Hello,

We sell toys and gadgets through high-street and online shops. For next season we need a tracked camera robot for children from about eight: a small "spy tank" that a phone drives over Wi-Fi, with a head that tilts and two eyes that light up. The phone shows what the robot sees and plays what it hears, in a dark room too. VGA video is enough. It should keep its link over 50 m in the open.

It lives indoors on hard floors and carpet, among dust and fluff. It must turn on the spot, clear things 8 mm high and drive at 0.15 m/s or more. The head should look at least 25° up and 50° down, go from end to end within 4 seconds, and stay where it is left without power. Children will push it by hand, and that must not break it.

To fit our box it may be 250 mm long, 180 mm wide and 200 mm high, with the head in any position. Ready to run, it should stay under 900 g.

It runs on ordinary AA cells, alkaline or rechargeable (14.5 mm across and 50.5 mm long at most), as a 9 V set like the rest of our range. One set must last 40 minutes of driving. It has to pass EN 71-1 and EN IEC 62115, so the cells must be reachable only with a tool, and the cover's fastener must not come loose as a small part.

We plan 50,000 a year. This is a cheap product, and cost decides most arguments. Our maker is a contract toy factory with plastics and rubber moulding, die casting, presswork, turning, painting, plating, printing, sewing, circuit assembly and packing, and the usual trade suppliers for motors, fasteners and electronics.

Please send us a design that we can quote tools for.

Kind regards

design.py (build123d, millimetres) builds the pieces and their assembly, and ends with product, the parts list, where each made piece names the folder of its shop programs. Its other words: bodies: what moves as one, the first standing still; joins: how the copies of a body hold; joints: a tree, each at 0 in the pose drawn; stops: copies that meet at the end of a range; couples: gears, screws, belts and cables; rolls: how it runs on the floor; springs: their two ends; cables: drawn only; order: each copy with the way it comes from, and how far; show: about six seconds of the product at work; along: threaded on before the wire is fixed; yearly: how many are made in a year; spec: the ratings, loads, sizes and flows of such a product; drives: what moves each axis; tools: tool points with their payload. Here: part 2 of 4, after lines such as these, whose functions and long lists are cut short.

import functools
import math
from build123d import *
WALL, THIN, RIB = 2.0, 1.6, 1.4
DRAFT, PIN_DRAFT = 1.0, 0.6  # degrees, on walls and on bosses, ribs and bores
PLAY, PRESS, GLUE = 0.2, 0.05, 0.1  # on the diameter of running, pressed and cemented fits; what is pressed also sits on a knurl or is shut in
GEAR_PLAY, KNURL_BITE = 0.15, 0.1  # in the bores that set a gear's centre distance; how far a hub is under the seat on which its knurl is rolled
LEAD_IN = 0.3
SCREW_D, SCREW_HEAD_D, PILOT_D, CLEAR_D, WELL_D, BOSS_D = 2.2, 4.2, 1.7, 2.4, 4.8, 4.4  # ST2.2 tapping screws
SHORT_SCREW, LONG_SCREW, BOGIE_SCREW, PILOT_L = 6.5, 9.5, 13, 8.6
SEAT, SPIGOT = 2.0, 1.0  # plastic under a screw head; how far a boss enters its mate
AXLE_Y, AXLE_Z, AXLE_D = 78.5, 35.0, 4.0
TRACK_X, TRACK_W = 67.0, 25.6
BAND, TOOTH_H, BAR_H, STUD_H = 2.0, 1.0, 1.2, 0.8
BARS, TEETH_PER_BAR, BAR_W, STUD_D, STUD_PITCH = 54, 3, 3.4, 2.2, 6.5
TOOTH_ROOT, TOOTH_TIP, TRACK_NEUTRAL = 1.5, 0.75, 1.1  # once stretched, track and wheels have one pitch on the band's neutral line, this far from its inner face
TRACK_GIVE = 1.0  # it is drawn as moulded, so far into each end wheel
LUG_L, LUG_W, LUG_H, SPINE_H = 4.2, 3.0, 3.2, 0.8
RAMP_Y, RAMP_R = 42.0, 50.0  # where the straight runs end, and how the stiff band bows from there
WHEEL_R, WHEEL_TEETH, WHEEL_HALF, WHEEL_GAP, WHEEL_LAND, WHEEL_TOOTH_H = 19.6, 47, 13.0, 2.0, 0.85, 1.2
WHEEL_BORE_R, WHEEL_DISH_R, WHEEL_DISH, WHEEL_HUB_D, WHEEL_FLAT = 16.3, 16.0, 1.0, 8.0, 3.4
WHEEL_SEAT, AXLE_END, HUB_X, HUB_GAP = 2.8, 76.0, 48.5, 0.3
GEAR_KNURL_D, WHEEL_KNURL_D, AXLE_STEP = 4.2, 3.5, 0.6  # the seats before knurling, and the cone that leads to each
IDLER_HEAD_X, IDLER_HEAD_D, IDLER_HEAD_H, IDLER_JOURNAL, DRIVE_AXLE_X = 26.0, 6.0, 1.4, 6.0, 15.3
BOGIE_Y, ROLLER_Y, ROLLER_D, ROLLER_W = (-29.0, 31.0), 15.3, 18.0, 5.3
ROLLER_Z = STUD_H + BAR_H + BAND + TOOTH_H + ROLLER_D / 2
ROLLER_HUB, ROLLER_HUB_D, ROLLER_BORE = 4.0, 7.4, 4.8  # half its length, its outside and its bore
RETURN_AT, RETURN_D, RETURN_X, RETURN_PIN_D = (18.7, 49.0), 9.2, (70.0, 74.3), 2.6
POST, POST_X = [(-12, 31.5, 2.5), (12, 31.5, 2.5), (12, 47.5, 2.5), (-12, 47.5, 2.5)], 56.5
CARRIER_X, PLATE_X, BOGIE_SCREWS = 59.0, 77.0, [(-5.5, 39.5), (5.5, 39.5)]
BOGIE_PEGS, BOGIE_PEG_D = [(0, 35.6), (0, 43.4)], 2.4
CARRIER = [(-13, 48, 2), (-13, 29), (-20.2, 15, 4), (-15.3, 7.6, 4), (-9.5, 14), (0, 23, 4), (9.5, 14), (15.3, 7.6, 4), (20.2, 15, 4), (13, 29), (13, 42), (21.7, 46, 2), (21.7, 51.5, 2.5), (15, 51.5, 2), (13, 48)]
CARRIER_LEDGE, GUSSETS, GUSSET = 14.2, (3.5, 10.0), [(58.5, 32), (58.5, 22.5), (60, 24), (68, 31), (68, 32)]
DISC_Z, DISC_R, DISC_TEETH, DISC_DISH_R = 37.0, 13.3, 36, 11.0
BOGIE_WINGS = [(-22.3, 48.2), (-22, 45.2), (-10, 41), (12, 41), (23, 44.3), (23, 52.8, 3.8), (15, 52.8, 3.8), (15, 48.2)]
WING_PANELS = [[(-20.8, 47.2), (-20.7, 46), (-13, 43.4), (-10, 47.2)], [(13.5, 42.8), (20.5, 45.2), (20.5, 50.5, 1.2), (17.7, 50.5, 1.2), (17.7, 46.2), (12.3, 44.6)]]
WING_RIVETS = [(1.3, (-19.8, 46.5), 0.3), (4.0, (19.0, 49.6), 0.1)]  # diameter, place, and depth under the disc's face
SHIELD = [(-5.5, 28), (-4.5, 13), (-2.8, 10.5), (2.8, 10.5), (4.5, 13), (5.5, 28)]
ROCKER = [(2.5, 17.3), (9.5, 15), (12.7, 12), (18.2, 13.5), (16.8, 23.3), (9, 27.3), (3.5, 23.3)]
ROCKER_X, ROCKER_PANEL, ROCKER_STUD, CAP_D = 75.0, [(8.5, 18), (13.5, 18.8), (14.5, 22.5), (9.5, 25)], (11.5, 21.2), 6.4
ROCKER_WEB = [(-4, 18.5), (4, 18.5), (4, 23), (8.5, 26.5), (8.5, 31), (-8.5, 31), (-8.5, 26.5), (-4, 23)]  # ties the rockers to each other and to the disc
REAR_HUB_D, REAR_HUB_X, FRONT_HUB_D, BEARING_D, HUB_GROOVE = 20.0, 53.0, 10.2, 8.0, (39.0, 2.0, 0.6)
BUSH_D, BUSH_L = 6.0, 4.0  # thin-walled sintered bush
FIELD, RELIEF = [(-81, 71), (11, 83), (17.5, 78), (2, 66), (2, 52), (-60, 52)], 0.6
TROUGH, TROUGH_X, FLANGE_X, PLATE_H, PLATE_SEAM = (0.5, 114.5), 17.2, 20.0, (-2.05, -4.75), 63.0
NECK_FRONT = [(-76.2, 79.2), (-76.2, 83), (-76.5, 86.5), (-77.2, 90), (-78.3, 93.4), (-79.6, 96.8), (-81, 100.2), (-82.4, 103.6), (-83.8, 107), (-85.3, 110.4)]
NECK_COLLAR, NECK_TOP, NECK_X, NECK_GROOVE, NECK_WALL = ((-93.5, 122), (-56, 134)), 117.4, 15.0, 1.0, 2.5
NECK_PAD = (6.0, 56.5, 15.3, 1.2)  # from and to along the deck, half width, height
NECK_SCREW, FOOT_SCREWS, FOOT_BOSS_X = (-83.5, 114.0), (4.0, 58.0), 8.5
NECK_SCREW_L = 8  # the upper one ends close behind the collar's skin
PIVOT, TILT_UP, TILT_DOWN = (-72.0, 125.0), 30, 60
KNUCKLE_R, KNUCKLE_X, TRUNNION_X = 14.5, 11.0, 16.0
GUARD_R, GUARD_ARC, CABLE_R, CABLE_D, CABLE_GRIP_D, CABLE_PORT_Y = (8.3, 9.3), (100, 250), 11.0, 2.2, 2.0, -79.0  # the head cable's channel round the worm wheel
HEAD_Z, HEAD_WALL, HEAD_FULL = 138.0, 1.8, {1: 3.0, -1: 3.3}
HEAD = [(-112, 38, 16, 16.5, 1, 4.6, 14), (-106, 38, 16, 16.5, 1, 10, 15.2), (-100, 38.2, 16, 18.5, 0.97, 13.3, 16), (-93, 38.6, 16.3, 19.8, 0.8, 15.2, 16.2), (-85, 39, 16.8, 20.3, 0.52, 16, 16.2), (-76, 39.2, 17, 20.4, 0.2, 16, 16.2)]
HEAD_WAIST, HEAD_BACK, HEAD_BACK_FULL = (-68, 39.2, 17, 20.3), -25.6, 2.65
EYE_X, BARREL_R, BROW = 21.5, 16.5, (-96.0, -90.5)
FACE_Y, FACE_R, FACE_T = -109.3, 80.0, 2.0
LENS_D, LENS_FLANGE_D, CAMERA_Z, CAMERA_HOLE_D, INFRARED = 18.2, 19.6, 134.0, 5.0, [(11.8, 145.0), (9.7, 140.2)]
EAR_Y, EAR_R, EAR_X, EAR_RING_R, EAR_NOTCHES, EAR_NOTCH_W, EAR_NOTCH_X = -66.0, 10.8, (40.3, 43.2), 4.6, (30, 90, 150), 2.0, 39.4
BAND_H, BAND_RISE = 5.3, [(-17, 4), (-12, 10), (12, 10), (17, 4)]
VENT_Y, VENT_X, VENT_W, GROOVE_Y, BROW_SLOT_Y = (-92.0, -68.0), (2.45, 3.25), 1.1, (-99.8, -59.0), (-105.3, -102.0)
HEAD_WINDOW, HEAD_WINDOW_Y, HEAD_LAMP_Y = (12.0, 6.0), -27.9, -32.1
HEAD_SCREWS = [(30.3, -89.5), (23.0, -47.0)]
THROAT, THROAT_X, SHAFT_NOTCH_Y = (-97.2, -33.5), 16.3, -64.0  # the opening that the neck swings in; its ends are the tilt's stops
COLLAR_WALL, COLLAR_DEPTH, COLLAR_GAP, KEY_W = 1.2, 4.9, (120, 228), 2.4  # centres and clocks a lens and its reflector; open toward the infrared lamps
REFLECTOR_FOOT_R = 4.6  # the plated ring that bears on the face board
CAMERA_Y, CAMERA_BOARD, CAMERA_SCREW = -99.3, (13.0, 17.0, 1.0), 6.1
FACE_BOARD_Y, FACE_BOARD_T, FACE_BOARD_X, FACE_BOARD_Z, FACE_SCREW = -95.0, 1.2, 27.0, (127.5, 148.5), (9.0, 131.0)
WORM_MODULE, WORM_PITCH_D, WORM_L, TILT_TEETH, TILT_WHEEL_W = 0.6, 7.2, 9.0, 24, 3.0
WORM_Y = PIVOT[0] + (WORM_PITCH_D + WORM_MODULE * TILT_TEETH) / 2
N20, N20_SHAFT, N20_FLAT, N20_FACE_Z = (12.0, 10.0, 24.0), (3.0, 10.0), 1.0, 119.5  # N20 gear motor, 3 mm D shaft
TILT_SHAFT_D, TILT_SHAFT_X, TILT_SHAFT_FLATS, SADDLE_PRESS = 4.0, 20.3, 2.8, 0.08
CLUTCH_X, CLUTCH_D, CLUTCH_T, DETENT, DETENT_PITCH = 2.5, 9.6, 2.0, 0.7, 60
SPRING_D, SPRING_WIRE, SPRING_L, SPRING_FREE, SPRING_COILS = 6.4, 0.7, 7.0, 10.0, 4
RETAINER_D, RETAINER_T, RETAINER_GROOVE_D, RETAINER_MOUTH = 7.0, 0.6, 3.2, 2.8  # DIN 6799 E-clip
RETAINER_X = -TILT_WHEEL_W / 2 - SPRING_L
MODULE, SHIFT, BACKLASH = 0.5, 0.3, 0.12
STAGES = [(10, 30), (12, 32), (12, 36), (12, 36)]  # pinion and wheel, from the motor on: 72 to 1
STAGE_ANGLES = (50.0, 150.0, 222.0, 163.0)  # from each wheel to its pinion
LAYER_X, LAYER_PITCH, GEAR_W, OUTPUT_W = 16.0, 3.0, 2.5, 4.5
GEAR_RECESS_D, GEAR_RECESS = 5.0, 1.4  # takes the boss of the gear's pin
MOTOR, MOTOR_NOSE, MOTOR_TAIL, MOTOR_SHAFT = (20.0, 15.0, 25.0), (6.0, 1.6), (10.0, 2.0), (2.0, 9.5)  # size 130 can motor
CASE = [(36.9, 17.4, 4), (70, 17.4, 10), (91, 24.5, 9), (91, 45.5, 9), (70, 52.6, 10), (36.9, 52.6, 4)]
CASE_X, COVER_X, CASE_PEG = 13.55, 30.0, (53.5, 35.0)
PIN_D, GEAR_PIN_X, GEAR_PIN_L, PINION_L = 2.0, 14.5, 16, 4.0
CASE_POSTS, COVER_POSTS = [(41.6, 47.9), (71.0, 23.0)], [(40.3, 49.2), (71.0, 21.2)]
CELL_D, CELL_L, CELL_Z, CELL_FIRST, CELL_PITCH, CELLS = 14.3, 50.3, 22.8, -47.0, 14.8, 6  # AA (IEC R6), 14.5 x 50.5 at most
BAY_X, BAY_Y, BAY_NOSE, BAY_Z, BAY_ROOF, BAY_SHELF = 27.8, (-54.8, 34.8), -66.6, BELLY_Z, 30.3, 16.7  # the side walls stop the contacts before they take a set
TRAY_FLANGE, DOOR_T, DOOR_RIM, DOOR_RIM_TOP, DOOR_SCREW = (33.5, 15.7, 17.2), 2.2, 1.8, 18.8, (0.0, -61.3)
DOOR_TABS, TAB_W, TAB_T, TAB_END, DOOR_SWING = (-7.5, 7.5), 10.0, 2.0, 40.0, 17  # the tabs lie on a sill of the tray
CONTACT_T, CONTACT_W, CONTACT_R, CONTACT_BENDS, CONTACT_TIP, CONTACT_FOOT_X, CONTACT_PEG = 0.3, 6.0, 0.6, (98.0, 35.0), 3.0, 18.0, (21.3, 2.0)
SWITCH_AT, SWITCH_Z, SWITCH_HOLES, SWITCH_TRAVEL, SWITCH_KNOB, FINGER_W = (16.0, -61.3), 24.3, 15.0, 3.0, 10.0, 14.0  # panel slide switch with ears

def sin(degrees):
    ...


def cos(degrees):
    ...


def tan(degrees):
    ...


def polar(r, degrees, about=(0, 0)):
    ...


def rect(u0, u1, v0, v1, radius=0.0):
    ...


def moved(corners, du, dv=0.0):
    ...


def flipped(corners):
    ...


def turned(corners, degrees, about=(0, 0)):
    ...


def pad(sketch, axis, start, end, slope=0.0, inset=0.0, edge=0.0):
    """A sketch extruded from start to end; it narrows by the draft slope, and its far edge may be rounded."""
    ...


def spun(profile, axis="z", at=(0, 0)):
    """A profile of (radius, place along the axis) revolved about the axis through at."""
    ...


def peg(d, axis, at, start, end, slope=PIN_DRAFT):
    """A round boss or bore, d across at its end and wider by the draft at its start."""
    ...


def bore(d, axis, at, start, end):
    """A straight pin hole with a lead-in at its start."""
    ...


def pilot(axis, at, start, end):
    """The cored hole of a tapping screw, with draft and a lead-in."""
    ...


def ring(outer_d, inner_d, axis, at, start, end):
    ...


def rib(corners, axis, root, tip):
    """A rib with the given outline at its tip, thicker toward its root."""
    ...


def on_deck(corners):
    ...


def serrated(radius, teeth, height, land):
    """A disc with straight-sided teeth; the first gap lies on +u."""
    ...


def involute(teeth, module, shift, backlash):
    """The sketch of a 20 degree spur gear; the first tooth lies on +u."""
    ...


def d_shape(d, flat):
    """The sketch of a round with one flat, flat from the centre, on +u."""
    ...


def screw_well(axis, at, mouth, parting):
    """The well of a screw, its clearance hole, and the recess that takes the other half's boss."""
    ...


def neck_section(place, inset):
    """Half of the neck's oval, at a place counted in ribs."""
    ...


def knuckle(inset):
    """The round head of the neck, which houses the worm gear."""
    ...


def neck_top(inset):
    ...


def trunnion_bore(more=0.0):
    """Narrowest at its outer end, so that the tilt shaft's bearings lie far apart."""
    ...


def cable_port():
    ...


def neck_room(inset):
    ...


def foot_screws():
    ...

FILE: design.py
@functools.cache
def neck_half():
    """What both halves of the neck share, on the +x side."""
    with BuildPart() as half:
        ribs = [loft([neck_section(k + f, inset * NECK_GROOVE) for f, inset in ((0, 1), (0.2, 0.25), (0.5, 0), (0.8, 0.25), (1, 1))], mode=Mode.PRIVATE) for k in range(len(NECK_FRONT) - 1)]
        add([*ribs, loft([neck_section(len(NECK_FRONT) - 1 + f, inset * NECK_GROOVE) for f, inset in ((0, 1), (0.06, 0.2), (1, 0))], ruled=True, mode=Mode.PRIVATE)])
        split(bisect_by=neck_top(0), keep=Keep.BOTTOM)
        start, end, x, high = NECK_PAD
        add([pad(on_deck(rect(-1, PLATE_SEAM, *PLATE_H)), "x", 0, FLANGE_X, DRAFT), pad(on_deck(rect(start, end, PLATE_H[0] - 1, PLATE_H[0] + high)), "x", 0, x, DRAFT)])
        add([*knuckle(0), peg(TILT_SHAFT_D + 4, "x", PIVOT, KNUCKLE_X - 1, TRUNNION_X)])
        add([neck_room(NECK_WALL), *knuckle(THIN)], mode=Mode.SUBTRACT)
        # The motor's cradle, whose thin ribs pinch it on all six sides
        (wide, deep, long), top = N20, N20_FACE_Z
        shelves = [rib(rect(WORM_Y - deep / 2 - 2, WORM_Y + deep / 2 + 2, z - 0.5, z + 0.5), "x", NECK_X, 1) for z in (top - long + 4, top - 5.5)]
        shelves.append(rib(rect(WORM_Y - 3, WORM_Y + 3, top - long - 1, top - long + 0.1), "x", NECK_X, 4.6))
        add([shelf & neck_room(NECK_WALL - 0.7) for shelf in shelves])
        add(rib(rect(WORM_Y - 3, WORM_Y + 3, top - 0.1, top + 1), "x", KNUCKLE_X - 0.8, 4.6))
        thrust = PIVOT[1] + WORM_L / 2 - 0.05  # a shelf takes the worm's thrust; its draft leaves 0.05 of play
        add(pad(rect(WORM_Y - 2.5, WORM_Y + 7, thrust, thrust + RIB + 0.2), "x", KNUCKLE_X - 0.8, 0, PIN_DRAFT) & knuckle(THIN / 2)[1])
        add(pad(rect(WORM_Y - deep / 2, WORM_Y + deep / 2, top - long, top), "x", 0, wide / 2 - 0.02, PIN_DRAFT, -0.02), mode=Mode.SUBTRACT)
        # A curved wall keeps the head's cable off the worm wheel, and a rib across its channel grips it
        (inner, outer), (first, last), root = GUARD_R, GUARD_ARC, KNUCKLE_X - 0.8
        sector = [polar(r, a, PIVOT) for r, a in ((1, 180), (15, first), (15, 150), (15, 200), (15, last))]
        add(spun([(inner - 0.1, root), (outer + 0.1, root), (outer, 0), (inner, 0)], "x", PIVOT) & pad(sector, "x", root, 0, DRAFT))
        add(rib(rect(PIVOT[0] - KNUCKLE_R, PIVOT[0] - outer + 0.5, PIVOT[1] - RIB / 2, PIVOT[1] + RIB / 2), "x", root, 0) & knuckle(THIN / 2)[0])
        add([trunnion_bore(), cable_port(), peg(CABLE_GRIP_D, "z", (0, PIVOT[0] - CABLE_R), PIVOT[1] - RIB, PIVOT[1] + RIB, 0)], mode=Mode.SUBTRACT)
    return half.part


def make_neck_left():
    with BuildPart() as neck:
        add(neck_half())
        add([peg(BOSS_D + 1.4, "x", NECK_SCREW, NECK_X, 0) & neck_room(NECK_WALL - 0.7), peg(BOSS_D, "x", NECK_SCREW, 0, -SPIGOT, 0)])
        for at in foot_screws():
            add([peg(BOSS_D + 2.6, "x", at, 0, FOOT_BOSS_X), peg(BOSS_D, "x", at, 0, -SPIGOT, 0)])
        add([pilot("x", at, -SPIGOT, NECK_SCREW_L - SPIGOT - SEAT + 0.6) for at in (NECK_SCREW, *foot_screws())], mode=Mode.SUBTRACT)
    return neck.part


def make_neck_right():
    with BuildPart() as neck:
        add(neck_half().mirror(Plane.YZ))
        boss = peg(WELL_D + 2.4, "x", NECK_SCREW, -NECK_X, 0)
        add([boss & room.mirror(Plane.YZ) for room in (neck_room(NECK_WALL - 0.7), knuckle(THIN / 2)[0])])
        add(screw_well("x", NECK_SCREW, -NECK_X, 0), mode=Mode.SUBTRACT)
        for at in foot_screws():
            add(peg(BOSS_D + 2.6, "x", at, 0, -SPIGOT - SEAT))
            add(screw_well("x", at, -FOOT_BOSS_X, 0)[1:], mode=Mode.SUBTRACT)
    return neck.part


# ---- Head ----
def head_section(y, wide, high, share, bridge, inset, side):
    """The head's outline above (side 1) or below (-1) the seam: an egg that blends into two eye barrels and their bridge."""
    radius, sunk = BARREL_R - inset, 1.0 if inset > 1 else 0.3 if inset > 0.7 else 0
    valley = 180 - math.degrees(math.asin(min(bridge / radius, 0.95)))
    corner = polar(radius, valley, (EYE_X, 0))
    power, share = 2 / HEAD_FULL[side], share if side > 0 else share**2.5
    egg = lambda t: (wide * abs(cos(t)) ** power - high * sin(t) ** power * tan(2) * cos(t), high * sin(t) ** power)
    runs = []
    for t0, t1, eight in ((0, 31, lambda f: polar(radius, 40 * f, (EYE_X, 0))), (31, 78, lambda f: polar(radius, 40 + (valley - 40) * f, (EYE_X, 0))), (78, 90, lambda f: (corner[0] * (1 - f), corner[1] + (bridge - corner[1]) * (1 - (1 - f) ** 2)))):
        steps = [k / 6 for k in range(7)]
        eased = [f**1.5 if t0 == 0 else 1 - (1 - f) ** 1.5 if t1 == 90 else f for f in steps]
        runs.append([Vector(*egg(t0 + (t1 - t0) * e)) * (1 - share) + Vector(*eight(f)) * share for f, e in zip(steps, eased)])
    runs[0][0] -= Vector(0, sunk)
    other = lambda run: [Vector(-p.X, p.Y) for p in run[::-1]]
    runs = [runs[0], runs[1], runs[2][:-1:2] + other(runs[2])[::2], other(runs[1]), other(runs[0])]
    runs = [[Vector(p.X, y, HEAD_Z + side * p.Y) for p in run] for run in runs]
    return Face(Wire([*(Edge.make_spline(run, parameters=list(range(len(run)))) for run in runs), Edge.make_line(runs[-1][-1], runs[0][0])]))


@functools.cache
def head_bulk(inset, side):
    """Half of the head as a solid; with an inset, the room inside it."""
    rows = [(y, wide - inset, (crown, chin_)[side < 0] - inset, share, (above, below)[side < 0] - inset * (1.25 if side > 0 and y < -103 else 1)) for y, wide, crown, chin_, share, above, below in HEAD]
    y, wide, *high = HEAD_WAIST
    for t in (0, 8, 18, 30, 43, 56, 68, 78, 85):
        full = cos(t) ** (2 / HEAD_BACK_FULL)
        rows.append((y + (HEAD_BACK - inset - y) * sin(t) ** (2 / HEAD_BACK_FULL), (wide - inset) * full, (high[side < 0] - inset) * full**0.85, 0, 1))
    return loft([head_section(*row, inset, side) for row in rows], mode=Mode.PRIVATE).solid()


def behind_face(depth, side=0):
    """All that lies more than depth behind the curved face; on a shell's side it leans back, for draft."""
    lean = [(FACE_R - depth - (25 * tan(PIN_DRAFT) if s == side else -25 * tan(PIN_DRAFT) * abs(side)), HEAD_Z + 25 * s) for s in (-1, 1)]
    return Pos(0, FACE_Y + FACE_R, 0) * Rot(0, 0, 90) * spun([(0, HEAD_Z - 25), *lean, (0, HEAD_Z + 25)])


def face_y(x, depth):
    return FACE_Y + FACE_R - math.sqrt((FACE_R - depth) ** 2 - x * x)


def head_side(side):
    return pad(rect(-60, 60, -130, 0), "z", HEAD_Z, HEAD_Z + 30 * side)


def ears(inset):
    edge, top = EAR_X
    return [spun([(0, s * 26), (EAR_R - inset + 0.2, s * 26), (EAR_R - inset, s * (edge - inset * 0.7), 1), (EAR_RING_R + 1, s * (top - inset), 8), (0, s * (top - inset))], "x", (EAR_Y, HEAD_Z)) for s in (1, -1)]


def head_screws():
    return [(s * x, y) for x, y in HEAD_SCREWS for s in (1, -1)]


def head_window_opening():
    return pad(rect(-HEAD_WINDOW[0] / 2, HEAD_WINDOW[0] / 2, HEAD_Z - HEAD_WINDOW[1] / 2, HEAD_Z + HEAD_WINDOW[1] / 2), "y", HEAD_WINDOW_Y - 1, HEAD_BACK + 3, inset=-0.1)


@functools.cache
def head_shell(side):
    """What the top (side 1) and the bottom (-1) of the head share."""
    z = lambda above: HEAD_Z + side * above
    with BuildPart() as shell:
        add(head_bulk(0, side))
        band = [(-45, -2), (45, -2), (45, BAND_H), *([(BAND_RISE[3][0], BAND_H), *BAND_RISE[2:0:-1], (BAND_RISE[0][0], BAND_H)] if side > 0 else []), (-45, BAND_H)]
        add(head_bulk(-RELIEF, side) & pad([(x, z(h)) for x, h in band], "y", EAR_Y + 5, 0) & (pad(rect(-45, 45, -45, 0), "z", HEAD_Z - 30, HEAD_Z + 30) + pad(rect(-45, 45, EAR_Y, 0), "z", HEAD_Z - BAND_H, HEAD_Z + BAND_H)))
        add([ear & head_side(side) for ear in ears(0)])
        add(behind_face(0, side), mode=Mode.INTERSECT)
        add([head_bulk(HEAD_WALL, side), *ears(HEAD_WALL), head_window_opening()], mode=Mode.SUBTRACT)
        # The ring and the notches of each ear
        for s in (1, -1):
            add(ring(2 * EAR_RING_R + 1, 2 * EAR_RING_R - 1.2, "x", (EAR_Y, HEAD_Z), s * (EAR_X[1] - 0.7), s * (EAR_X[1] + 1)), mode=Mode.SUBTRACT)
            notch = [(EAR_R - 3.8, s * (EAR_X[1] - 1.6)), (EAR_R + 0.4, s * EAR_NOTCH_X), (EAR_R + 0.4, s * (EAR_X[1] + 1)), (EAR_R - 3.8, s * (EAR_X[1] + 1))]
            add([Pos(0, EAR_Y, HEAD_Z) * Rot(side * a, 0, 0) * pad([(x, r) for r, x in notch], "z", -EAR_NOTCH_W / 2, EAR_NOTCH_W / 2) for a in EAR_NOTCHES], mode=Mode.SUBTRACT)
        # Slots for the face board and the window, and a stop behind the window's lamp
        edge = abs(FACE_BOARD_Z[side > 0] - HEAD_Z)
        fins = [rib(rect(x - 0.6, x + 0.6, FACE_BOARD_Y - 2, FACE_BOARD_Y + FACE_BOARD_T + 2), "z", z(20), z(edge - 1.5)) for x in (-EYE_X - 3, EYE_X + 3)]
        fins += [rib(rect(x - 0.6, x + 0.6, HEAD_WINDOW_Y - 4, HEAD_WINDOW_Y - 1.4), "z", z(20), z(1)) for x in (-5.5, 5.5)]
        fins += [rib(rect(-0.88, 0.88, HEAD_LAMP_Y - 2.2, HEAD_LAMP_Y - 0.1), "z", z(20), z(0))] if side > 0 else []
        add([fin & head_bulk(HEAD_WALL / 2, side) for fin in fins])
        add(pad(rect(-FACE_BOARD_X - 1, FACE_BOARD_X + 1, FACE_BOARD_Y - 0.12, FACE_BOARD_Y + FACE_BOARD_T + 0.12), "z", HEAD_Z, z(edge + 0.1)), mode=Mode.SUBTRACT)
    return shell.part


def vent(k, start, end):
    x = lambda y: k * (VENT_X[0] + (VENT_X[1] - VENT_X[0]) * (y - VENT_Y[0]) / (VENT_Y[1] - VENT_Y[0]))
    return pad([(x(y) + s * VENT_W / 2, y, 0.5) for y, s in ((start, -1), (start, 1), (end, 1), (end, -1))], "z", HEAD_Z + 5, HEAD_Z + 25)


def make_head_top():
    with BuildPart() as top:
        add(head_shell(1))
        brows = [pad([(s * 13.5, BROW[0]), (s * 34, BROW[0] + 1), (s * 34, BROW[1] + 1), (s * 13.5, BROW[1])], "z", HEAD_Z + 5, HEAD_Z + 25) for s in (1, -1)]
        add([cut - head_bulk(RELIEF, 1) for cut in (*brows, *(vent(k, *GROOVE_Y) for k in (-3, 0, 3)))], mode=Mode.SUBTRACT)
        add([*(vent(k, *VENT_Y) for k in range(-3, 4)), *(vent(k, *BROW_SLOT_Y) for k in (-2.5, 0, 2.5))], mode=Mode.SUBTRACT)
        # Screw bosses, and the posts that hold the tilt shaft down
        posts = [peg(BOSS_D, "z", at, HEAD_Z + 20, HEAD_Z - SPIGOT) for at in head_screws()]
        posts += [rib(rect(s * (THROAT_X + 1.6), s * (THROAT_X + 3), PIVOT[0] - 3, PIVOT[0] + 3), "z", HEAD_Z + 20, PIVOT[1] + TILT_SHAFT_D / 2 + 0.03) for s in (1, -1)]
        add([post & head_bulk(HEAD_WALL / 2, 1) for post in posts])
        add([post & pad(rect(-60, 60, -130, 0), "z", HEAD_Z + 1, 100) for post in posts])
        add([pilot("z", at, HEAD_Z - SPIGOT, HEAD_Z + 11) for at in head_screws()], mode=Mode.SUBTRACT)
    return top.part


def throat():
    """The opening under the head, with the notches through which the tilt shaft's ends come in."""
    return [pad(rect(-THROAT_X, THROAT_X, *THROAT, 13), "z", HEAD_Z - 8, HEAD_Z - 25, -DRAFT), pad(rect(-TILT_SHAFT_X - 0.5, TILT_SHAFT_X + 0.5, SHAFT_NOTCH_Y - 2, SHAFT_NOTCH_Y + 2), "z", HEAD_Z - 8, HEAD_Z - 25, -DRAFT)]


def make_head_bottom():
    with BuildPart() as bottom:
        add(head_shell(-1))
        saddles = [rib(rect(s * (THROAT_X + 0.5), s * (TILT_SHAFT_X - 0.3), PIVOT[0] - 3.6, PIVOT[0] + 3.6), "z", HEAD_Z - 22, PIVOT[1] + TILT_SHAFT_D / 2 - 0.2) for s in (1, -1)]
        add([post & head_bulk(HEAD_WALL / 2, -1) for post in (*saddles, *(peg(WELL_D + 2.4, "z", at, HEAD_Z - 22, HEAD_Z) for at in head_screws()))])
        add(throat(), mode=Mode.SUBTRACT)
        # The saddles pinch the shaft's flats, so that the head has no play on them
        tight = TILT_SHAFT_FLATS / 2 - SADDLE_PRESS / 2
        fork = [(tight, -TILT_SHAFT_D / 2), (tight, 1.4), (tight + 1, 2.8)]
        add(pad(moved(fork + flipped(fork)[::-1], *PIVOT), "x", -TILT_SHAFT_X - 0.2, TILT_SHAFT_X + 0.2), mode=Mode.SUBTRACT)
        add([cut for at in head_screws() for cut in screw_well("z", at, HEAD_Z - 22, HEAD_Z)], mode=Mode.SUBTRACT)
    return bottom.part


def infrared_lamps():
    return [(s * x, z) for x, z in INFRARED for s in (1, -1)]


def face_outline():
    """The figure of eight that the face plate fills."""
    radius, heights = BARREL_R - HEAD_WALL - 0.15, (HEAD_Z - 12.5, HEAD_Z + 5.3)
    low, high = ((EYE_X - math.sqrt(radius**2 - (z - HEAD_Z) ** 2), z) for z in heights)
    other = lambda p: (-p[0], p[1])
    side = (EYE_X + radius, HEAD_Z)
    return Face(Wire([Edge.make_three_point_arc(low, side, high), Edge.make_three_point_arc(high, (0, high[1] - 0.3), other(high)), Edge.make_three_point_arc(other(high), other(side), other(low)), Edge.make_three_point_arc(other(low), (0, low[1] - 0.1), low)]))


def face_layer(solid, front, back):
    """What lies of a solid between two depths behind the curved face."""
    return (solid & behind_face(front)) - behind_face(back)


def camera_screws():
    return [(0, CAMERA_Z + s * CAMERA_SCREW) for s in (1, -1)]


EYE, COLLAR_R = (EYE_X, HEAD_Z), (LENS_FLANGE_D + PLAY) / 2


def key_bar(wide, reach):
    """On the outer side of the left eye."""
    return pad(moved(rect(LENS_D / 2 - 0.6, reach, -wide / 2, wide / 2), *EYE), "y", FACE_Y, FACE_BOARD_Y)


def make_face_plate():
    with BuildPart() as plate:
        add(pad(face_outline(), "y", FACE_Y - 1, FACE_BOARD_Y))
        add(behind_face(0.2), mode=Mode.INTERSECT)
        add(behind_face(0.2 + FACE_T), mode=Mode.SUBTRACT)
        # Posts for the lamp board and the camera, and a slotted collar behind each eye
        posts = [*(((s * FACE_SCREW[0], FACE_SCREW[1]), FACE_BOARD_Y) for s in (1, -1)), *((at, CAMERA_Y) for at in camera_screws())]
        add([peg(BOSS_D, "y", at, FACE_Y + 1.8, end) for at, end in posts])
        add([pilot("y", at, end, FACE_Y + 3) for at, end in posts], mode=Mode.SUBTRACT)
        gap = pad([EYE, *(polar(LENS_D, a, EYE) for a in (COLLAR_GAP[0], 180, COLLAR_GAP[1]))], "y", FACE_Y, FACE_BOARD_Y)
        wall = peg(2 * (COLLAR_R + COLLAR_WALL), "y", EYE, FACE_Y, FACE_BOARD_Y) - peg(2 * COLLAR_R - 0.1, "y", EYE, FACE_BOARD_Y, FACE_Y)
        band = wall.cut(gap, key_bar(KEY_W + PLAY, LENS_D))
        collar = [face_layer(arc, FACE_T, COLLAR_DEPTH) for arc in band.solids()]
        add([*collar, *(arc.mirror(Plane.YZ) for arc in collar)])
        # The eyes, and the countersunk holes of the camera and the infrared lamps
        add([peg(LENS_D + PLAY, "y", (s * EYE_X, HEAD_Z), FACE_Y - 1, FACE_BOARD_Y, 0) for s in (1, -1)], mode=Mode.SUBTRACT)
        for d, at in ((CAMERA_HOLE_D, (0, CAMERA_Z)), *((3 + PLAY, at) for at in infrared_lamps())):
            y = face_y(at[0], 0.2)
            add(spun([(0, y - 0.6), (d / 2 + 0.75, y - 0.6), (d / 2, y + 0.7), (d / 2, y + FACE_T + 0.5), (0, y + FACE_T + 0.5)], "y", at), mode=Mode.SUBTRACT)
    return plate.part


ON_EYE, LENS_BACK = Pos(-EYE_X, 0, -HEAD_Z), 0.2 + FACE_T + 1.1  # lens and reflector have x = 0 and z = 0 on the left eye's axis


def eye_layer(d, front, back):
    return ON_EYE * face_layer(peg(d, "y", EYE, FACE_Y - 1, FACE_BOARD_Y, 0), front, back)


def eye_key(front, back):
    """The tab that lies in the collar's slot."""
    return ON_EYE * face_layer(key_bar(KEY_W, COLLAR_R + COLLAR_WALL), front, back)


def make_eye_lens():
    with BuildPart() as lens:
        add([eye_layer(LENS_D, 0.2, LENS_BACK), eye_layer(LENS_FLANGE_D, 0.25 + FACE_T, LENS_BACK), eye_key(0.25 + FACE_T, LENS_BACK)])
        add(eye_layer(LENS_D - 2.4, 1.6, LENS_BACK + 1), mode=Mode.SUBTRACT)
    return lens.part


def make_reflector():
    rim, y = LENS_FLANGE_D / 2 - 0.1, FACE_BOARD_Y
    with BuildPart() as reflector:
        add([spun([(3.05, y), (REFLECTOR_FOOT_R, y), (rim - 0.1, y - 3.8), (rim, y - 12), (rim - 1.1, y - 12), (rim - 1.3, y - 4.6), (3.05, y - 1)], "y"), eye_key(LENS_BACK - 0.2, COLLAR_DEPTH - 0.2)])
        add(ON_EYE * behind_face(LENS_BACK + 0.02), mode=Mode.INTERSECT)
    return reflector.part


def make_head_window():
    wide, high = HEAD_WINDOW[0] / 2, HEAD_WINDOW[1] / 2
    with BuildPart() as window:
        add(pad(rect(-wide, wide, -high, high), "y", HEAD_WINDOW_Y, HEAD_BACK + 0.3, DRAFT))
        add(pad(rect(-wide - 1, wide + 1, -high - 0.3, high + 0.3), "y", HEAD_WINDOW_Y - 1.2, HEAD_WINDOW_Y))
        add(peg(5.4, "y", (0, 0), HEAD_WINDOW_Y - 1, HEAD_WINDOW_Y - 3.2))
        add(bore(3 + PLAY / 2, "y", (0, 0), HEAD_WINDOW_Y - 3.2, HEAD_WINDOW_Y + 1.3), mode=Mode.SUBTRACT)
    return window.part


# ---- Running gear ----
TRACK_R, TRACK_TEETH = WHEEL_R + TRACK_NEUTRAL, BARS * TEETH_PER_BAR
GROUND_RUN_Z, TOP_RUN_Z = STUD_H + BAR_H + BAND, AXLE_Z + WHEEL_R  # of the band's inner face


@functools.cache
def track_runs():
    """Round the band's neutral line from the top of the sprocket: each straight and the arc after it, as (start, normal, straight, centre, radius, turn)."""
    end, bow = TRACK_R - TRACK_GIVE, RAMP_R + TRACK_NEUTRAL
    top, ground = TOP_RUN_Z - RAMP_R, GROUND_RUN_Z + RAMP_R
    circles = [(Vector(y, z), radius) for y, z, radius in ((AXLE_Y, AXLE_Z, end), (RAMP_Y, top, bow), (-RAMP_Y, top, bow), (-AXLE_Y, AXLE_Z, end), (-RAMP_Y, ground, bow), (RAMP_Y, ground, bow))]
    pairs = list(zip(circles, circles[1:] + circles[:1]))
    normals = [math.degrees(math.atan2((b - a).Y, (b - a).X) - math.acos((ra - rb) / (b - a).length)) for (a, ra), (b, rb) in pairs]
    return [(a + Vector(*polar(ra, n)), n, math.sqrt((b - a).length ** 2 - (ra - rb) ** 2), b, rb, (following - n) % 360) for ((a, ra), (b, rb)), n, following in zip(pairs, normals, normals[1:] + normals[:1])]


def track_length(runs=None):
    """Of the whole neutral line, or of its first runs."""
    return sum(straight + radius * math.radians(turn) for _, _, straight, _, radius, turn in track_runs()[:runs])


def track_place(s, out=0.0):
    """The point s along the neutral line and out from the band's inner face, and the angle of its normal."""
    s, out = s % track_length(), out - TRACK_NEUTRAL
    for start, normal, straight, centre, radius, turn in track_runs():
        if s <= straight:
            return tuple(start + Vector(*polar(s, normal + 90)) + Vector(*polar(out, normal)))[:2], normal
        if (s := s - straight) <= radius * math.radians(turn) + 1e-9:
            return polar(radius + out, normal + math.degrees(s / radius), tuple(centre)), normal + math.degrees(s / radius)
        s -= radius * math.radians(turn)


def track_loop(out):
    edges, out = [], out - TRACK_NEUTRAL
    for start, normal, _, centre, radius, turn in track_runs():
        arc = [polar(radius + out, normal + turn * f, tuple(centre)) for f in (0, 0.5, 1)]
        edges += [Edge.make_line(start + Vector(*polar(out, normal)), arc[0]), Edge.make_three_point_arc(*arc)]
    return Face(Wire(edges))


def wheel_phase(front):
    """The angle at which a wheel's first gap takes a tooth of the track."""
    middle, pitch = track_length(3 if front else None) - TRACK_R * 1.2, track_length() / TRACK_TEETH
    return track_place(round(middle / pitch) * pitch)[1]

def make_track():
    """At its free length; x = 0 on its centre line."""
    pitch, flanks = track_length() / TRACK_TEETH, ((-TOOTH_ROOT / 2, 0), (-TOOTH_TIP / 2, -TOOTH_H), (TOOTH_TIP / 2, -TOOTH_H), (TOOTH_ROOT / 2, 0))
    teeth = [track_place(k * pitch + along, out)[0] for k in range(TRACK_TEETH) for along, out in flanks]
    frames = [Plane((0, *at), x_dir=(1, 0, 0), z_dir=(0, *polar(1, normal))) for at, normal in (track_place(k * TEETH_PER_BAR * pitch) for k in range(BARS))]
    bar = pad([(-BAR_W / 2 - 0.3, BAND - 0.5), (BAR_W / 2 + 0.3, BAND - 0.5), (BAR_W / 2 - 0.4, BAND + BAR_H), (-BAR_W / 2 + 0.4, BAND + BAR_H)], "x", -TRACK_W / 2, TRACK_W / 2)
    studs = [peg(STUD_D - 0.8, "z", (k * STUD_PITCH, 0), BAND + BAR_H, BAND + BAR_H + STUD_H, 25) for k in (-1, 0, 1)]
    lug = pad(rect(-LUG_W / 2, LUG_W / 2, -LUG_L / 2, LUG_L / 2), "z", 0.4, -LUG_H, 8)
    with BuildPart() as loop:
        add([pad(track_loop(BAND), "x", -TRACK_W / 2, TRACK_W / 2), pad(track_loop(BAND + SPINE_H), "x", -LUG_W / 2, LUG_W / 2)])
        add(pad(teeth, "x", -TRACK_W / 2, TRACK_W / 2), mode=Mode.SUBTRACT)
        with Locations(*frames):
            add([bar.fuse(*studs), lug])
    return loop.part


def rosette(axis, at, floor, reach, hub):
    """The six thin spokes, which flare into the studded hub, that the wheels and the bogies carry."""
    side = [(hub * 0.7, hub * 0.36), (hub * 1.5, 0.5), (reach + 0.3, 0.35)]
    spokes = [pad(turned([(u, -v) for u, v in side] + side[::-1], a, at), axis, floor - 0.2, floor + 0.5) for a in range(0, 360, 60)]
    studs = [peg(hub * 0.42, axis, polar(hub, a, at), floor - 0.2, floor + 1, 5) for a in range(0, 360, 60)]
    return [*spokes, *studs, peg(2 * hub, axis, at, floor - 0.2, floor + 0.6, 5), peg(hub, axis, at, floor, floor + 1.1, 5)]


def wheel_rim(start, end):
    return pad(serrated(WHEEL_R, WHEEL_TEETH, WHEEL_TOOTH_H, WHEEL_LAND), "z", start, end, 0.55)


def make_wheel_face():
    """The outer half of a sprocket or idler; z = 0 on the track's centre line."""
    floor = WHEEL_HALF - WHEEL_DISH
    with BuildPart() as wheel:
        add(wheel_rim(WHEEL_GAP, WHEEL_HALF))
        add([peg(2 * WHEEL_BORE_R, "z", (0, 0), WHEEL_GAP, floor - 1.8), peg(2 * WHEEL_DISH_R, "z", (0, 0), WHEEL_HALF, floor, 15)], mode=Mode.SUBTRACT)
        add(rosette("z", (0, 0), floor, WHEEL_DISH_R, 4.4))
        # Hub, with a flat that clocks the inner half
        add([peg(WHEEL_HUB_D + 0.6, "z", (0, 0), floor - 1, WHEEL_GAP), pad(d_shape(WHEEL_HUB_D, WHEEL_FLAT), "z", WHEEL_GAP, WHEEL_GAP - WHEEL_SEAT, PIN_DRAFT)])
        add([rib(turned(rect(3, WHEEL_BORE_R + 0.6, -0.55, 0.55), a), "z", floor - 1, WHEEL_GAP) for a in range(45, 360, 90)])
        # The bore's floor stops the press on the axle's end
        mouth, grip, end = WHEEL_GAP - WHEEL_SEAT, (WHEEL_KNURL_D - KNURL_BITE) / 2, AXLE_END - TRACK_X
        add(spun([(0, mouth), (AXLE_D / 2 + LEAD_IN, mouth), (AXLE_D / 2 + 0.05, WHEEL_GAP - 0.2), (grip, WHEEL_GAP + AXLE_STEP), (grip, end), (0, end)]), mode=Mode.SUBTRACT)
    return wheel.part


def make_wheel_back():
    """The inner half, open and ribbed toward the hull."""
    web, seat, hub_end = -WHEEL_GAP - THIN, WHEEL_GAP - WHEEL_SEAT - PLAY, HUB_X + HUB_GAP - TRACK_X
    with BuildPart() as wheel:
        add(wheel_rim(-WHEEL_GAP, -WHEEL_HALF))
        add(peg(2 * WHEEL_BORE_R, "z", (0, 0), -WHEEL_HALF, web), mode=Mode.SUBTRACT)
        add([peg(WHEEL_HUB_D + 3.6, "z", (0, 0), -WHEEL_GAP, WHEEL_GAP), peg(WHEEL_HUB_D, "z", (0, 0), web, hub_end, DRAFT)])
        add([rib(turned(rect(WHEEL_HUB_D / 2 - 0.6, WHEEL_BORE_R + 0.6, -0.55, 0.55), a), "z", web + 0.3, 1 - WHEEL_HALF) for a in range(0, 360, 90)])
        add([pad(d_shape(WHEEL_HUB_D - PRESS, WHEEL_FLAT - PRESS / 2), "z", WHEEL_GAP, seat, PIN_DRAFT), peg(AXLE_D + 0.1, "z", (0, 0), hub_end, seat, DRAFT)], mode=Mode.SUBTRACT)
    return wheel.part


def make_road_wheel():
    """A twin roller, with the track's lugs between its rims; z = 0 on the track's centre line."""
    r, hub, top, web = ROLLER_D / 2, ROLLER_HUB_D / 2, WHEEL_GAP + ROLLER_W, WHEEL_GAP + RIB
    spoke = pad([(hub - 0.3, web - 0.4), (r - 1, web - 0.4), (r - 1, top - 1.5), (hub + 0.7, web + 0.3), (hub - 0.3, web + 0.3)], "y", -0.5, 0.5)
    with BuildPart() as wheel:
        add(spun([(0, 0), (hub, 0), (hub, WHEEL_GAP - 0.1), (r, WHEEL_GAP), (r - 0.06, top, 0.5), (r - 1.4, top, 0.4), (r - 1.5, web), (hub, web), (hub - 0.1, ROLLER_HUB), (0, ROLLER_HUB)]))
        add([Rot(0, 0, a) * spoke for a in range(0, 360, 72)])
        add(bore(ROLLER_BORE, "z", (0, 0), ROLLER_HUB, 0), mode=Mode.SUBTRACT)
        mirror(about=Plane.XY)
    return wheel.part


def make_return_roller():
    r, wide = RETURN_D / 2, RETURN_X[1] - RETURN_X[0]
    with BuildPart() as roller:
        add(spun([(0, 0), (r, 0), (r - 0.05, wide), (r - 1.1, wide), (r - 1.2, wide - 1.5), (2.3, wide - 1.5), (2.25, wide), (0, wide)]))
        add(bore(RETURN_PIN_D + PLAY, "z", (0, 0), 0, wide), mode=Mode.SUBTRACT)
    return roller.part


def roller_posts():
    return [(s * ROLLER_Y, ROLLER_Z) for s in (-1, 1)]


ROLLER_CHEEKS = (TRACK_X - ROLLER_HUB - PLAY, TRACK_X + ROLLER_HUB + PLAY)  # the carrier's and the plate's shoulder beside a roller


def make_bogie_plate():
    """As it hangs on the left side, y = 0 on its middle."""
    face, (inner, outer) = TRACK_X + TRACK_W / 2, ROLLER_CHEEKS
    with BuildPart() as plate:
        add([pad(moved(serrated(DISC_R, DISC_TEETH, 0.9, 0.6), 0, DISC_Z), "x", PLATE_X, face), pad(BOGIE_WINGS, "x", PLATE_X, face - 0.7), pad(SHIELD, "x", PLATE_X - 0.6, face - 0.9)])
        add([*(pad(arm, "x", ROCKER_X, PLATE_X + 0.5) for arm in (ROCKER, flipped(ROCKER))), pad(ROCKER_WEB, "x", ROCKER_X + 0.6, PLATE_X)])
        add([spun([(0, ROCKER_X), (CAP_D / 2, ROCKER_X), (CAP_D / 2, PLATE_X + 0.7), (2.1, PLATE_X + 0.7), (1.9, PLATE_X + 1.4), (0, PLATE_X + 1.4)], "x", at) for at in roller_posts()])
        dots = [peg(0.9, "x", (y, z), face, face - 1.3, 0) for y in (-2.2, 2.2) for z in range(14, 23, 2)]
        panels = [pad(panel, "x", face, face - 1.1) - peg(2 * DISC_R, "x", (0, DISC_Z), PLATE_X, face, 0) for panel in WING_PANELS]
        arms = [pad(panel, "x", face - 2, PLATE_X) for panel in (ROCKER_PANEL, flipped(ROCKER_PANEL))]
        add([peg(2 * DISC_DISH_R, "x", (0, DISC_Z), face, face - 0.9, 15), *dots, *panels, *arms], mode=Mode.SUBTRACT)
        add(rosette("x", (0, DISC_Z), face - 0.9, DISC_DISH_R, 3))
        # Mock rivets on the rockers and at the tips of the wings
        add([peg(1.6, "x", (s * ROCKER_STUD[0], ROCKER_STUD[1]), PLATE_X - 0.2, PLATE_X + 0.8, 15) for s in (1, -1)])
        add([peg(d, "x", at, face - 1.3, face - low, 10) for d, at, low in WING_RIVETS])
        # Bosses for the screws and the return roller's pin, and the posts that the road wheels turn on
        add([*(peg(BOSS_D, "x", at, PLATE_X, CARRIER_X) for at in BOGIE_SCREWS), peg(5.2, "x", RETURN_AT, PLATE_X, RETURN_X[1] + PLAY, 0)])
        add([post for at in roller_posts() for post in (peg(CAP_D - 0.2, "x", at, ROCKER_X, outer, DRAFT), peg(BOSS_D, "x", at, outer, inner - SPIGOT, 0.55))])
        add([*(pilot("x", at, CARRIER_X, PLATE_X - 0.5) for at in BOGIE_SCREWS), *(pilot("x", at, inner - SPIGOT, PLATE_X - 0.8) for at in roller_posts()), bore(RETURN_PIN_D + 0.1, "x", RETURN_AT, RETURN_X[1] + PLAY, PLATE_X + 0.2)], mode=Mode.SUBTRACT)
    return plate.part


def make_bogie_carrier():
    foot = POST[0][1]
    with BuildPart() as carrier:
        add(pad(CARRIER, "x", POST_X, CARRIER_X, DRAFT))
        add([pad(POST, "x", CARRIER_X, PLATE_X, DRAFT), pad(rect(-CARRIER_LEDGE, CARRIER_LEDGE, foot - 0.2, foot + 1.8), "x", POST_X, ROCKER_X, DRAFT)])
        add(pad(POST, "x", PLATE_X, CARRIER_X, DRAFT, THIN), mode=Mode.SUBTRACT)
        add([peg(3.8, "x", RETURN_AT, CARRIER_X, RETURN_X[0] - PLAY), peg(RETURN_PIN_D, "x", RETURN_AT, RETURN_X[0] - PLAY, PLATE_X, 0)])
        # Pegs that locate it on the hull, gussets under its box, and the bosses to which the rollers' posts are screwed
        add([*(peg(BOGIE_PEG_D, "x", at, POST_X, POST_X - 1.8, 0) for at in BOGIE_PEGS), *(peg(WELL_D + 2.4, "x", at, CARRIER_X, ROLLER_CHEEKS[0]) for at in roller_posts())])
        add([pad(GUSSET, "y", s * y - RIB, s * y + RIB) & rib(rect(s * y - 0.6, s * y + 0.6, ROLLER_Z, DISC_Z), "x", POST_X, ROCKER_X) for y in GUSSETS for s in (1, -1)])
        add([*(peg(CLEAR_D, "x", at, POST_X, CARRIER_X, 0) for at in BOGIE_SCREWS), *(cut for at in roller_posts() for cut in screw_well("x", at, POST_X, ROLLER_CHEEKS[0]))], mode=Mode.SUBTRACT)
    return carrier.part


OUTPUT_X = LAYER_X + (len(STAGES) - 1) * LAYER_PITCH


def axle_profile(driven):
    """(radius, x) of a sprocket's or an idler's axle. The wheel's seat is stepped down, so that its knurl passes the bush."""
    r, gear, wheel, seat = AXLE_D / 2, GEAR_KNURL_D / 2, WHEEL_KNURL_D / 2, TRACK_X + WHEEL_GAP
    if driven:
        start = [(0, DRIVE_AXLE_X), (r - LEAD_IN, DRIVE_AXLE_X), (r, DRIVE_AXLE_X + LEAD_IN), (r, OUTPUT_X), (gear, OUTPUT_X + LEAD_IN), (gear, OUTPUT_X + OUTPUT_W - LEAD_IN), (r, OUTPUT_X + OUTPUT_W)]
    else:
        head, crown = IDLER_HEAD_D / 2, IDLER_HEAD_X - IDLER_HEAD_H
        start = [(0, crown), (head - LEAD_IN, crown), (head, crown + LEAD_IN), (head, IDLER_HEAD_X), (r, IDLER_HEAD_X)]
    return [*start, (r, seat - AXLE_STEP), (wheel, seat), (wheel, AXLE_END - LEAD_IN), (wheel - LEAD_IN, AXLE_END), (0, AXLE_END)]


def make_bush():
    with BuildPart() as bush:
        add(ring(BUSH_D, AXLE_D + 0.04, "z", (0, 0), 0, BUSH_L))
    return bush.part


# A straight knurl is rolled on each seat; its crests stand 0.1 over the seat and are not ground. Drawn smooth
def make_drive_axle():
    with BuildPart() as axle:
        add(spun(axle_profile(driven=True)))
    return axle.part


def make_idler_axle():
    with BuildPart() as axle:
        add(spun(axle_profile(driven=False)))
    return axle.part


# ---- Track drive ----
def gear_centres():
    """The motor's shaft, the three pins and the axle of the left train."""
    centres = [(AXLE_Y, AXLE_Z)]
    for (pinion, wheel), angle in zip(STAGES[::-1], STAGE_ANGLES[::-1]):
        centres.insert(0, polar(MODULE * (pinion + wheel) / 2, angle, centres[0]))
    return centres


def gear_phases():
    """How each gear is turned, so that its teeth lie in the gaps of the one before."""
    phases = [0.0]
    for (pinion, wheel), angle in zip(STAGES, STAGE_ANGLES):
        phases.append(angle + (angle + 180 - phases[-1]) * pinion / wheel + 180 / wheel)
    return phases


def turned_over(at):
    return (at[0], 2 * AXLE_Z - at[1])


def gear_length(stage):
    return LAYER_PITCH + (OUTPUT_W if stage == len(STAGES) - 2 else GEAR_W) + 0.1


def compound_gear(stage):
    with BuildPart() as gear:
        extrude(involute(STAGES[stage][1], MODULE, -SHIFT, BACKLASH), GEAR_W)
        extrude(involute(STAGES[stage + 1][0], MODULE, SHIFT, BACKLASH), gear_length(stage))
        add([peg(GEAR_RECESS_D, "z", (0, 0), 0, GEAR_RECESS), bore(PIN_D + GEAR_PLAY, "z", (0, 0), GEAR_RECESS, gear_length(stage))], mode=Mode.SUBTRACT)
    return gear.part


def make_first_gear():
    return compound_gear(0)


def make_second_gear():
    return compound_gear(1)


def make_third_gear():
    return compound_gear(2)


def make_output_gear():
    with BuildPart() as gear:
        extrude(involute(STAGES[-1][1], MODULE, -SHIFT, BACKLASH), OUTPUT_W)
        add(peg(AXLE_D + 3.4, "z", (0, 0), OUTPUT_W, OUTPUT_W + 0.3, 0))
        add(spun([(3.9, OUTPUT_W + 1), (4, 2), (6.4, 2), (6.5, OUTPUT_W + 1)]), mode=Mode.SUBTRACT)
        add(bore(GEAR_KNURL_D - KNURL_BITE, "z", (0, 0), 0, OUTPUT_W + 0.3), mode=Mode.SUBTRACT)
    return gear.part


def make_motor_pinion():
    with BuildPart() as pinion:
        extrude(involute(STAGES[0][0], MODULE, SHIFT, BACKLASH), PINION_L)
        add(bore(MOTOR_SHAFT[0] - KNURL_BITE, "z", (0, 0), 0, PINION_L), mode=Mode.SUBTRACT)
    return pinion.part


def can_section(d, flats):
    """The sketch of a motor can: round, with two flats."""
    x = math.sqrt(d * d - flats * flats) / 2
    sides = [[(s * x, -s * flats / 2), (s * d / 2, 0), (s * x, s * flats / 2)] for s in (1, -1)]
    return Face(Wire([Edge.make_three_point_arc(*sides[0]), Edge.make_line(sides[0][2], sides[1][0]), Edge.make_three_point_arc(*sides[1]), Edge.make_line(sides[1][2], sides[0][0])]))


def make_gear_case():
    motor, *pins, axle = gear_centres()
    floor, seat, (d, flats, _) = CASE_X + THIN, LAYER_X + GEAR_RECESS - 0.15, MOTOR
    with BuildPart() as case:
        add([pad(CASE, "x", CASE_X, floor), pad(CASE, "x", floor, COVER_X, DRAFT)])
        add(pad(CASE, "x", COVER_X, floor, DRAFT, THIN), mode=Mode.SUBTRACT)
        # The cradle of this side's motor, and the ring for the tail of the other's
        add([pad(Pos(*motor) * can_section(d + 2.7, flats + 2.7), "x", CASE_X, 3, PIN_DRAFT), peg(MOTOR_TAIL[0] + 2.4, "x", turned_over(motor), CASE_X, CASE_X - 1.8, 0)])
        add([pad(Pos(*motor) * can_section(d + 0.32, flats + 0.32), "x", 3, CASE_X, PIN_DRAFT), bore(MOTOR_TAIL[0] + 0.1, "x", turned_over(motor), CASE_X - 1.8, CASE_X)], mode=Mode.SUBTRACT)
        add([peg(BOSS_D, "x", at, floor, seat + k * LAYER_PITCH) for k, at in enumerate(pins)])
        add(peg(AXLE_D + 3, "x", axle, floor, LAYER_X + 2 * LAYER_PITCH - 0.7))
        # The struts of both cases meet behind the axles' ends, and bear the force with which the sprockets are pressed on
        add([rib(turned(rect(-AXLE_D, AXLE_D, -0.55, 0.55), a, axle), "x", CASE_X, 0) for a in (0, 90)])
        add(rib(turned(rect(1, 3.2, -1.6, 1.6), -18, CASE_POSTS[0]), "x", CASE_X, 3))
        for at, corner in zip(CASE_POSTS, COVER_POSTS):
            add([peg(BOSS_D, "x", corner, floor, COVER_X), peg(BOSS_D, "x", at, CASE_X, -SPIGOT), peg(WELL_D + 2.2, "x", turned_over(at), CASE_X, 0)])
            add([pilot("x", corner, COVER_X, COVER_X - PILOT_L), pilot("x", at, -SPIGOT, PILOT_L - SPIGOT), *screw_well("x", turned_over(at), floor, 0)], mode=Mode.SUBTRACT)
        add([peg(MOTOR_NOSE[0] + 0.1, "x", motor, CASE_X, floor, 0), peg(AXLE_D + GEAR_PLAY, "x", axle, LAYER_X + 2 * LAYER_PITCH - 0.7, floor, DRAFT)], mode=Mode.SUBTRACT)
        add([bore(PIN_D - PRESS, "x", at, seat, GEAR_PIN_X) for at in pins], mode=Mode.SUBTRACT)
        add([peg(PIN_D + 0.02, "x", at, seat + k * LAYER_PITCH, seat - 0.3) for k, at in enumerate(pins) if k], mode=Mode.SUBTRACT)
    return case.part


def make_gear_cover():
    _, *pins, axle = gear_centres()
    top = COVER_X + THIN
    with BuildPart() as cover:
        add(pad(CASE, "x", COVER_X, top, inset=0.3))
        ends = [LAYER_X + k * LAYER_PITCH + gear_length(k) + 0.15 for k in range(len(pins))]
        add([peg(BOSS_D, "x", at, COVER_X, end) for at, end in zip(pins, ends)])
        add([peg(BEARING_D + 2.8, "x", axle, top, top + 2.2, 0), peg(5.8, "x", CASE_PEG, top, top + 2.2, 0)])
        add([bore(BEARING_D + PLAY, "x", axle, top + 2.2, top), bore(3 + PLAY, "x", CASE_PEG, top + 2.2, top), bore(AXLE_D + GEAR_PLAY, "x", axle, COVER_X, top)], mode=Mode.SUBTRACT)
        add([*(peg(PIN_D + 0.05, "x", at, end, GEAR_PIN_X + GEAR_PIN_L + 0.2) for at, end in zip(pins, ends)), *(peg(CLEAR_D, "x", at, COVER_X, top, 0) for at in COVER_POSTS)], mode=Mode.SUBTRACT)
    return cover.part


MOTOR_LUGS = [(-10.4, -2.0), (-9.4, -4.8)]


def make_track_motor():
    """Front face on z = 0."""
    d, flats, long = MOTOR
    with BuildPart() as motor:
        extrude(can_section(d, flats), -long)
        add([peg(MOTOR_NOSE[0], "z", (0, 0), 0, MOTOR_NOSE[1], 0), peg(MOTOR_TAIL[0], "z", (0, 0), -long, -long - MOTOR_TAIL[1], 0)])
        add([pad(rect(x - 1, x + 2, y - 0.2, y + 0.2), "z", 1 - long, 3 - long) for x, y in MOTOR_LUGS])
        add(peg(MOTOR_SHAFT[0] + 0.06, "z", (0, 0), MOTOR_NOSE[1], -long, 0), mode=Mode.SUBTRACT)
    return motor.part


def make_track_motor_rotor():
    with BuildPart() as rotor:
        add(peg(MOTOR_SHAFT[0], "z", (0, 0), 0.1 - MOTOR[2], MOTOR_SHAFT[1], 0))
    return rotor.part


# ---- Tilt drive ----
def make_tilt_motor():
    wide, deep, long = N20
    with BuildPart() as motor:
        add([pad(rect(-wide / 2, wide / 2, -deep / 2, deep / 2), "z", 0, -9), pad(can_section(wide, deep), "z", -9, -long), peg(4, "z", (0, 0), 0, 0.7, 0)])
        add([pad(rect(x - 0.2, x + 0.2, -0.7, 0.7), "z", -long, -long - 1.5) for x in (-1, 1)])
        add(peg(N20_SHAFT[0] + 0.06, "z", (0, 0), 0.7, -8, 0), mode=Mode.SUBTRACT)
    return motor.part


def make_tilt_motor_shaft():
    with BuildPart() as shaft:
        add([peg(N20_SHAFT[0], "z", (0, 0), -7.9, 0.9, 0), pad(d_shape(N20_SHAFT[0], N20_FLAT), "z", 0.9, N20_SHAFT[1])])
    return shaft.part


def make_worm():
    """One right-hand start; at z = 0 its crest faces +y."""
    lead, tip, root = math.pi * WORM_MODULE, WORM_PITCH_D / 2 + WORM_MODULE, WORM_PITCH_D / 2 - 1.25 * WORM_MODULE
    crest, flank = 180 * (lead / 2 - BACKLASH - 2 * WORM_MODULE * tan(20)) / lead, 360 * (tip - root) * tan(20) / lead
    sides = [[polar(tip + (root - tip) * k / 8, s * (crest + flank * k / 8)) for k in range(9)] for s in (1, -1)]
    section = Face(Wire([Edge.make_three_point_arc(sides[1][0], (tip, 0), sides[0][0]), Edge.make_spline(sides[0]), Edge.make_three_point_arc(sides[0][-1], (-root, 0), sides[1][-1]), Edge.make_spline(sides[1][::-1])]))
    twist = 360 * WORM_L / lead
    with BuildPart() as worm:
        add(Solid.extrude_linear_with_rotation(Pos(0, 0, -WORM_L / 2) * Rot(0, 0, 90 - twist / 2) * section, (0, 0, -WORM_L / 2), (0, 0, WORM_L), twist))
        add([spun([(root - 0.1, s * (WORM_L / 2 + 0.1)), (tip + 1, s * (WORM_L / 2 + 0.1)), (tip + 1, s * (WORM_L / 2 - 2.8))]) for s in (1, -1)], mode=Mode.SUBTRACT)
        add(pad(d_shape(N20_SHAFT[0] - PRESS, N20_FLAT - PRESS / 2), "z", -WORM_L, WORM_L), mode=Mode.SUBTRACT)
    return worm.part


def detent(face):
    """The section of the clutch's ridge, (along the shaft, across it)."""
    return [(face + 0.2, -DETENT - 0.5), (face + 0.2, DETENT + 0.5), (face - DETENT, 0.3), (face - DETENT, -0.3)]


def make_tilt_wheel():
    with BuildPart() as wheel:
        extrude(involute(TILT_TEETH, WORM_MODULE, 0, BACKLASH), TILT_WHEEL_W / 2, both=True)
        add(peg(CLUTCH_D, "z", (0, 0), 0, CLUTCH_X, 0))
        groove = pad([(v, u) for u, v in detent(CLUTCH_X - 0.02)], "y", -CLUTCH_D, CLUTCH_D)
        add([bore(TILT_SHAFT_D + GEAR_PLAY, "z", (0, 0), -TILT_WHEEL_W / 2, CLUTCH_X), *(Rot(0, 0, a) * groove for a in range(0, 180, DETENT_PITCH))], mode=Mode.SUBTRACT)
    return wheel.part


def make_tilt_shaft():
    """Along x, with a flatted end for each saddle of the head."""
    r, collar, back = TILT_SHAFT_D / 2, CLUTCH_D / 2, KNUCKLE_X - THIN - PLAY
    with BuildPart() as shaft:
        add(spun([(0, -TILT_SHAFT_X), (r - LEAD_IN, -TILT_SHAFT_X), (r, LEAD_IN - TILT_SHAFT_X), (r, CLUTCH_X), (collar, CLUTCH_X + 0.06), (collar, CLUTCH_X + CLUTCH_T - 0.06), (r, CLUTCH_X + CLUTCH_T),
                  (r, back - 1.2), (3, back - 1.2), (3, back), (r, back), (r, TILT_SHAFT_X - LEAD_IN), (r - LEAD_IN, TILT_SHAFT_X), (0, TILT_SHAFT_X)], "x"))
        add(pad(detent(CLUTCH_X), "z", -collar + 0.4, collar - 0.4))
        add(ring(CLUTCH_D, RETAINER_GROOVE_D, "x", (0, 0), RETAINER_X + 0.05, RETAINER_X - RETAINER_T), mode=Mode.SUBTRACT)
        add([pad(rect(s * (THROAT_X + 0.2), s * 22, t * TILT_SHAFT_FLATS / 2, t * 3), "z", -3, 3) for s in (1, -1) for t in (1, -1)], mode=Mode.SUBTRACT)
    return shaft.part


def make_clutch_spring():
    # A coil spring that presses with 10 N, drawn as a tube
    with BuildPart() as spring:
        add(ring(SPRING_D, SPRING_D - 2 * SPRING_WIRE, "z", (0, 0), 0, SPRING_L))
    return spring.part


def make_retainer():
    with BuildPart() as retainer:
        add(ring(RETAINER_D, RETAINER_GROOVE_D, "z", (0, 0), 0, RETAINER_T))
        add(pad(rect(0, RETAINER_D, -RETAINER_MOUTH / 2, RETAINER_MOUTH / 2), "z", 0, RETAINER_T), mode=Mode.SUBTRACT)
    return retainer.part


# ---- Battery bay ----
CELL_Y = [CELL_FIRST + k * CELL_PITCH for k in range(CELLS)]
TRAY_TOP, DOOR_TOP = BAY_ROOF + THIN, BAY_Z + DOOR_T
CONTACT_WINDOW = (CELL_L / 2 - 0.6, CELL_L / 2 + 2.1)


def switch_screws():
    return [(SWITCH_AT[0] + s * SWITCH_HOLES / 2, SWITCH_AT[1]) for s in (1, -1)]


def switch_slot(low, high):
    return pad(moved(rect(-3.6, 3.6, -1.9, 1.9, 0.5), *SWITCH_AT), "z", low, high)


def contact_windows():
    return [pad(rect(s * CONTACT_WINDOW[0], s * CONTACT_WINDOW[1], y - CONTACT_W / 2 - 0.3, y + CONTACT_W / 2 + 0.3), "z", BAY_ROOF - 1, TRAY_TOP + 1) for s in (1, -1) for y in CELL_Y]


def tray_bulk(inset):
    x, low = BAY_X + THIN - inset, BAY_Z if inset else TRAY_FLANGE[1]
    return [pad(rect(-x, x, BAY_Y[0] - THIN + inset, BAY_Y[1] + THIN - inset), "z", low, TRAY_TOP - inset, PIN_DRAFT), pad(rect(-x, x, BAY_NOSE - THIN + inset, BAY_Y[0] + 5), "z", low, BAY_SHELF + THIN - inset, PIN_DRAFT)]


def tab_windows(reach):
    """Through the rear wall and over the sill, high enough for the door to swing."""
    return [pad(rect(x - TAB_W / 2 - 0.3, x + TAB_W / 2 + 0.3, DOOR_TOP - 0.05, DOOR_TOP + TAB_T + 1), "y", BAY_Y[1] - 0.5, reach, -PIN_DRAFT) for x in DOOR_TABS]


def contact_studs():
    """One for each contact, whose legs stand in the windows and keep it from turning."""
    bridges = [(CONTACT_PEG[0] * (-1) ** k, y + CELL_PITCH / 2) for k, y in enumerate(CELL_Y[:-1])]
    return [*bridges, *((-CONTACT_PEG[0], y) for y in (CELL_Y[0], CELL_Y[-1]))]
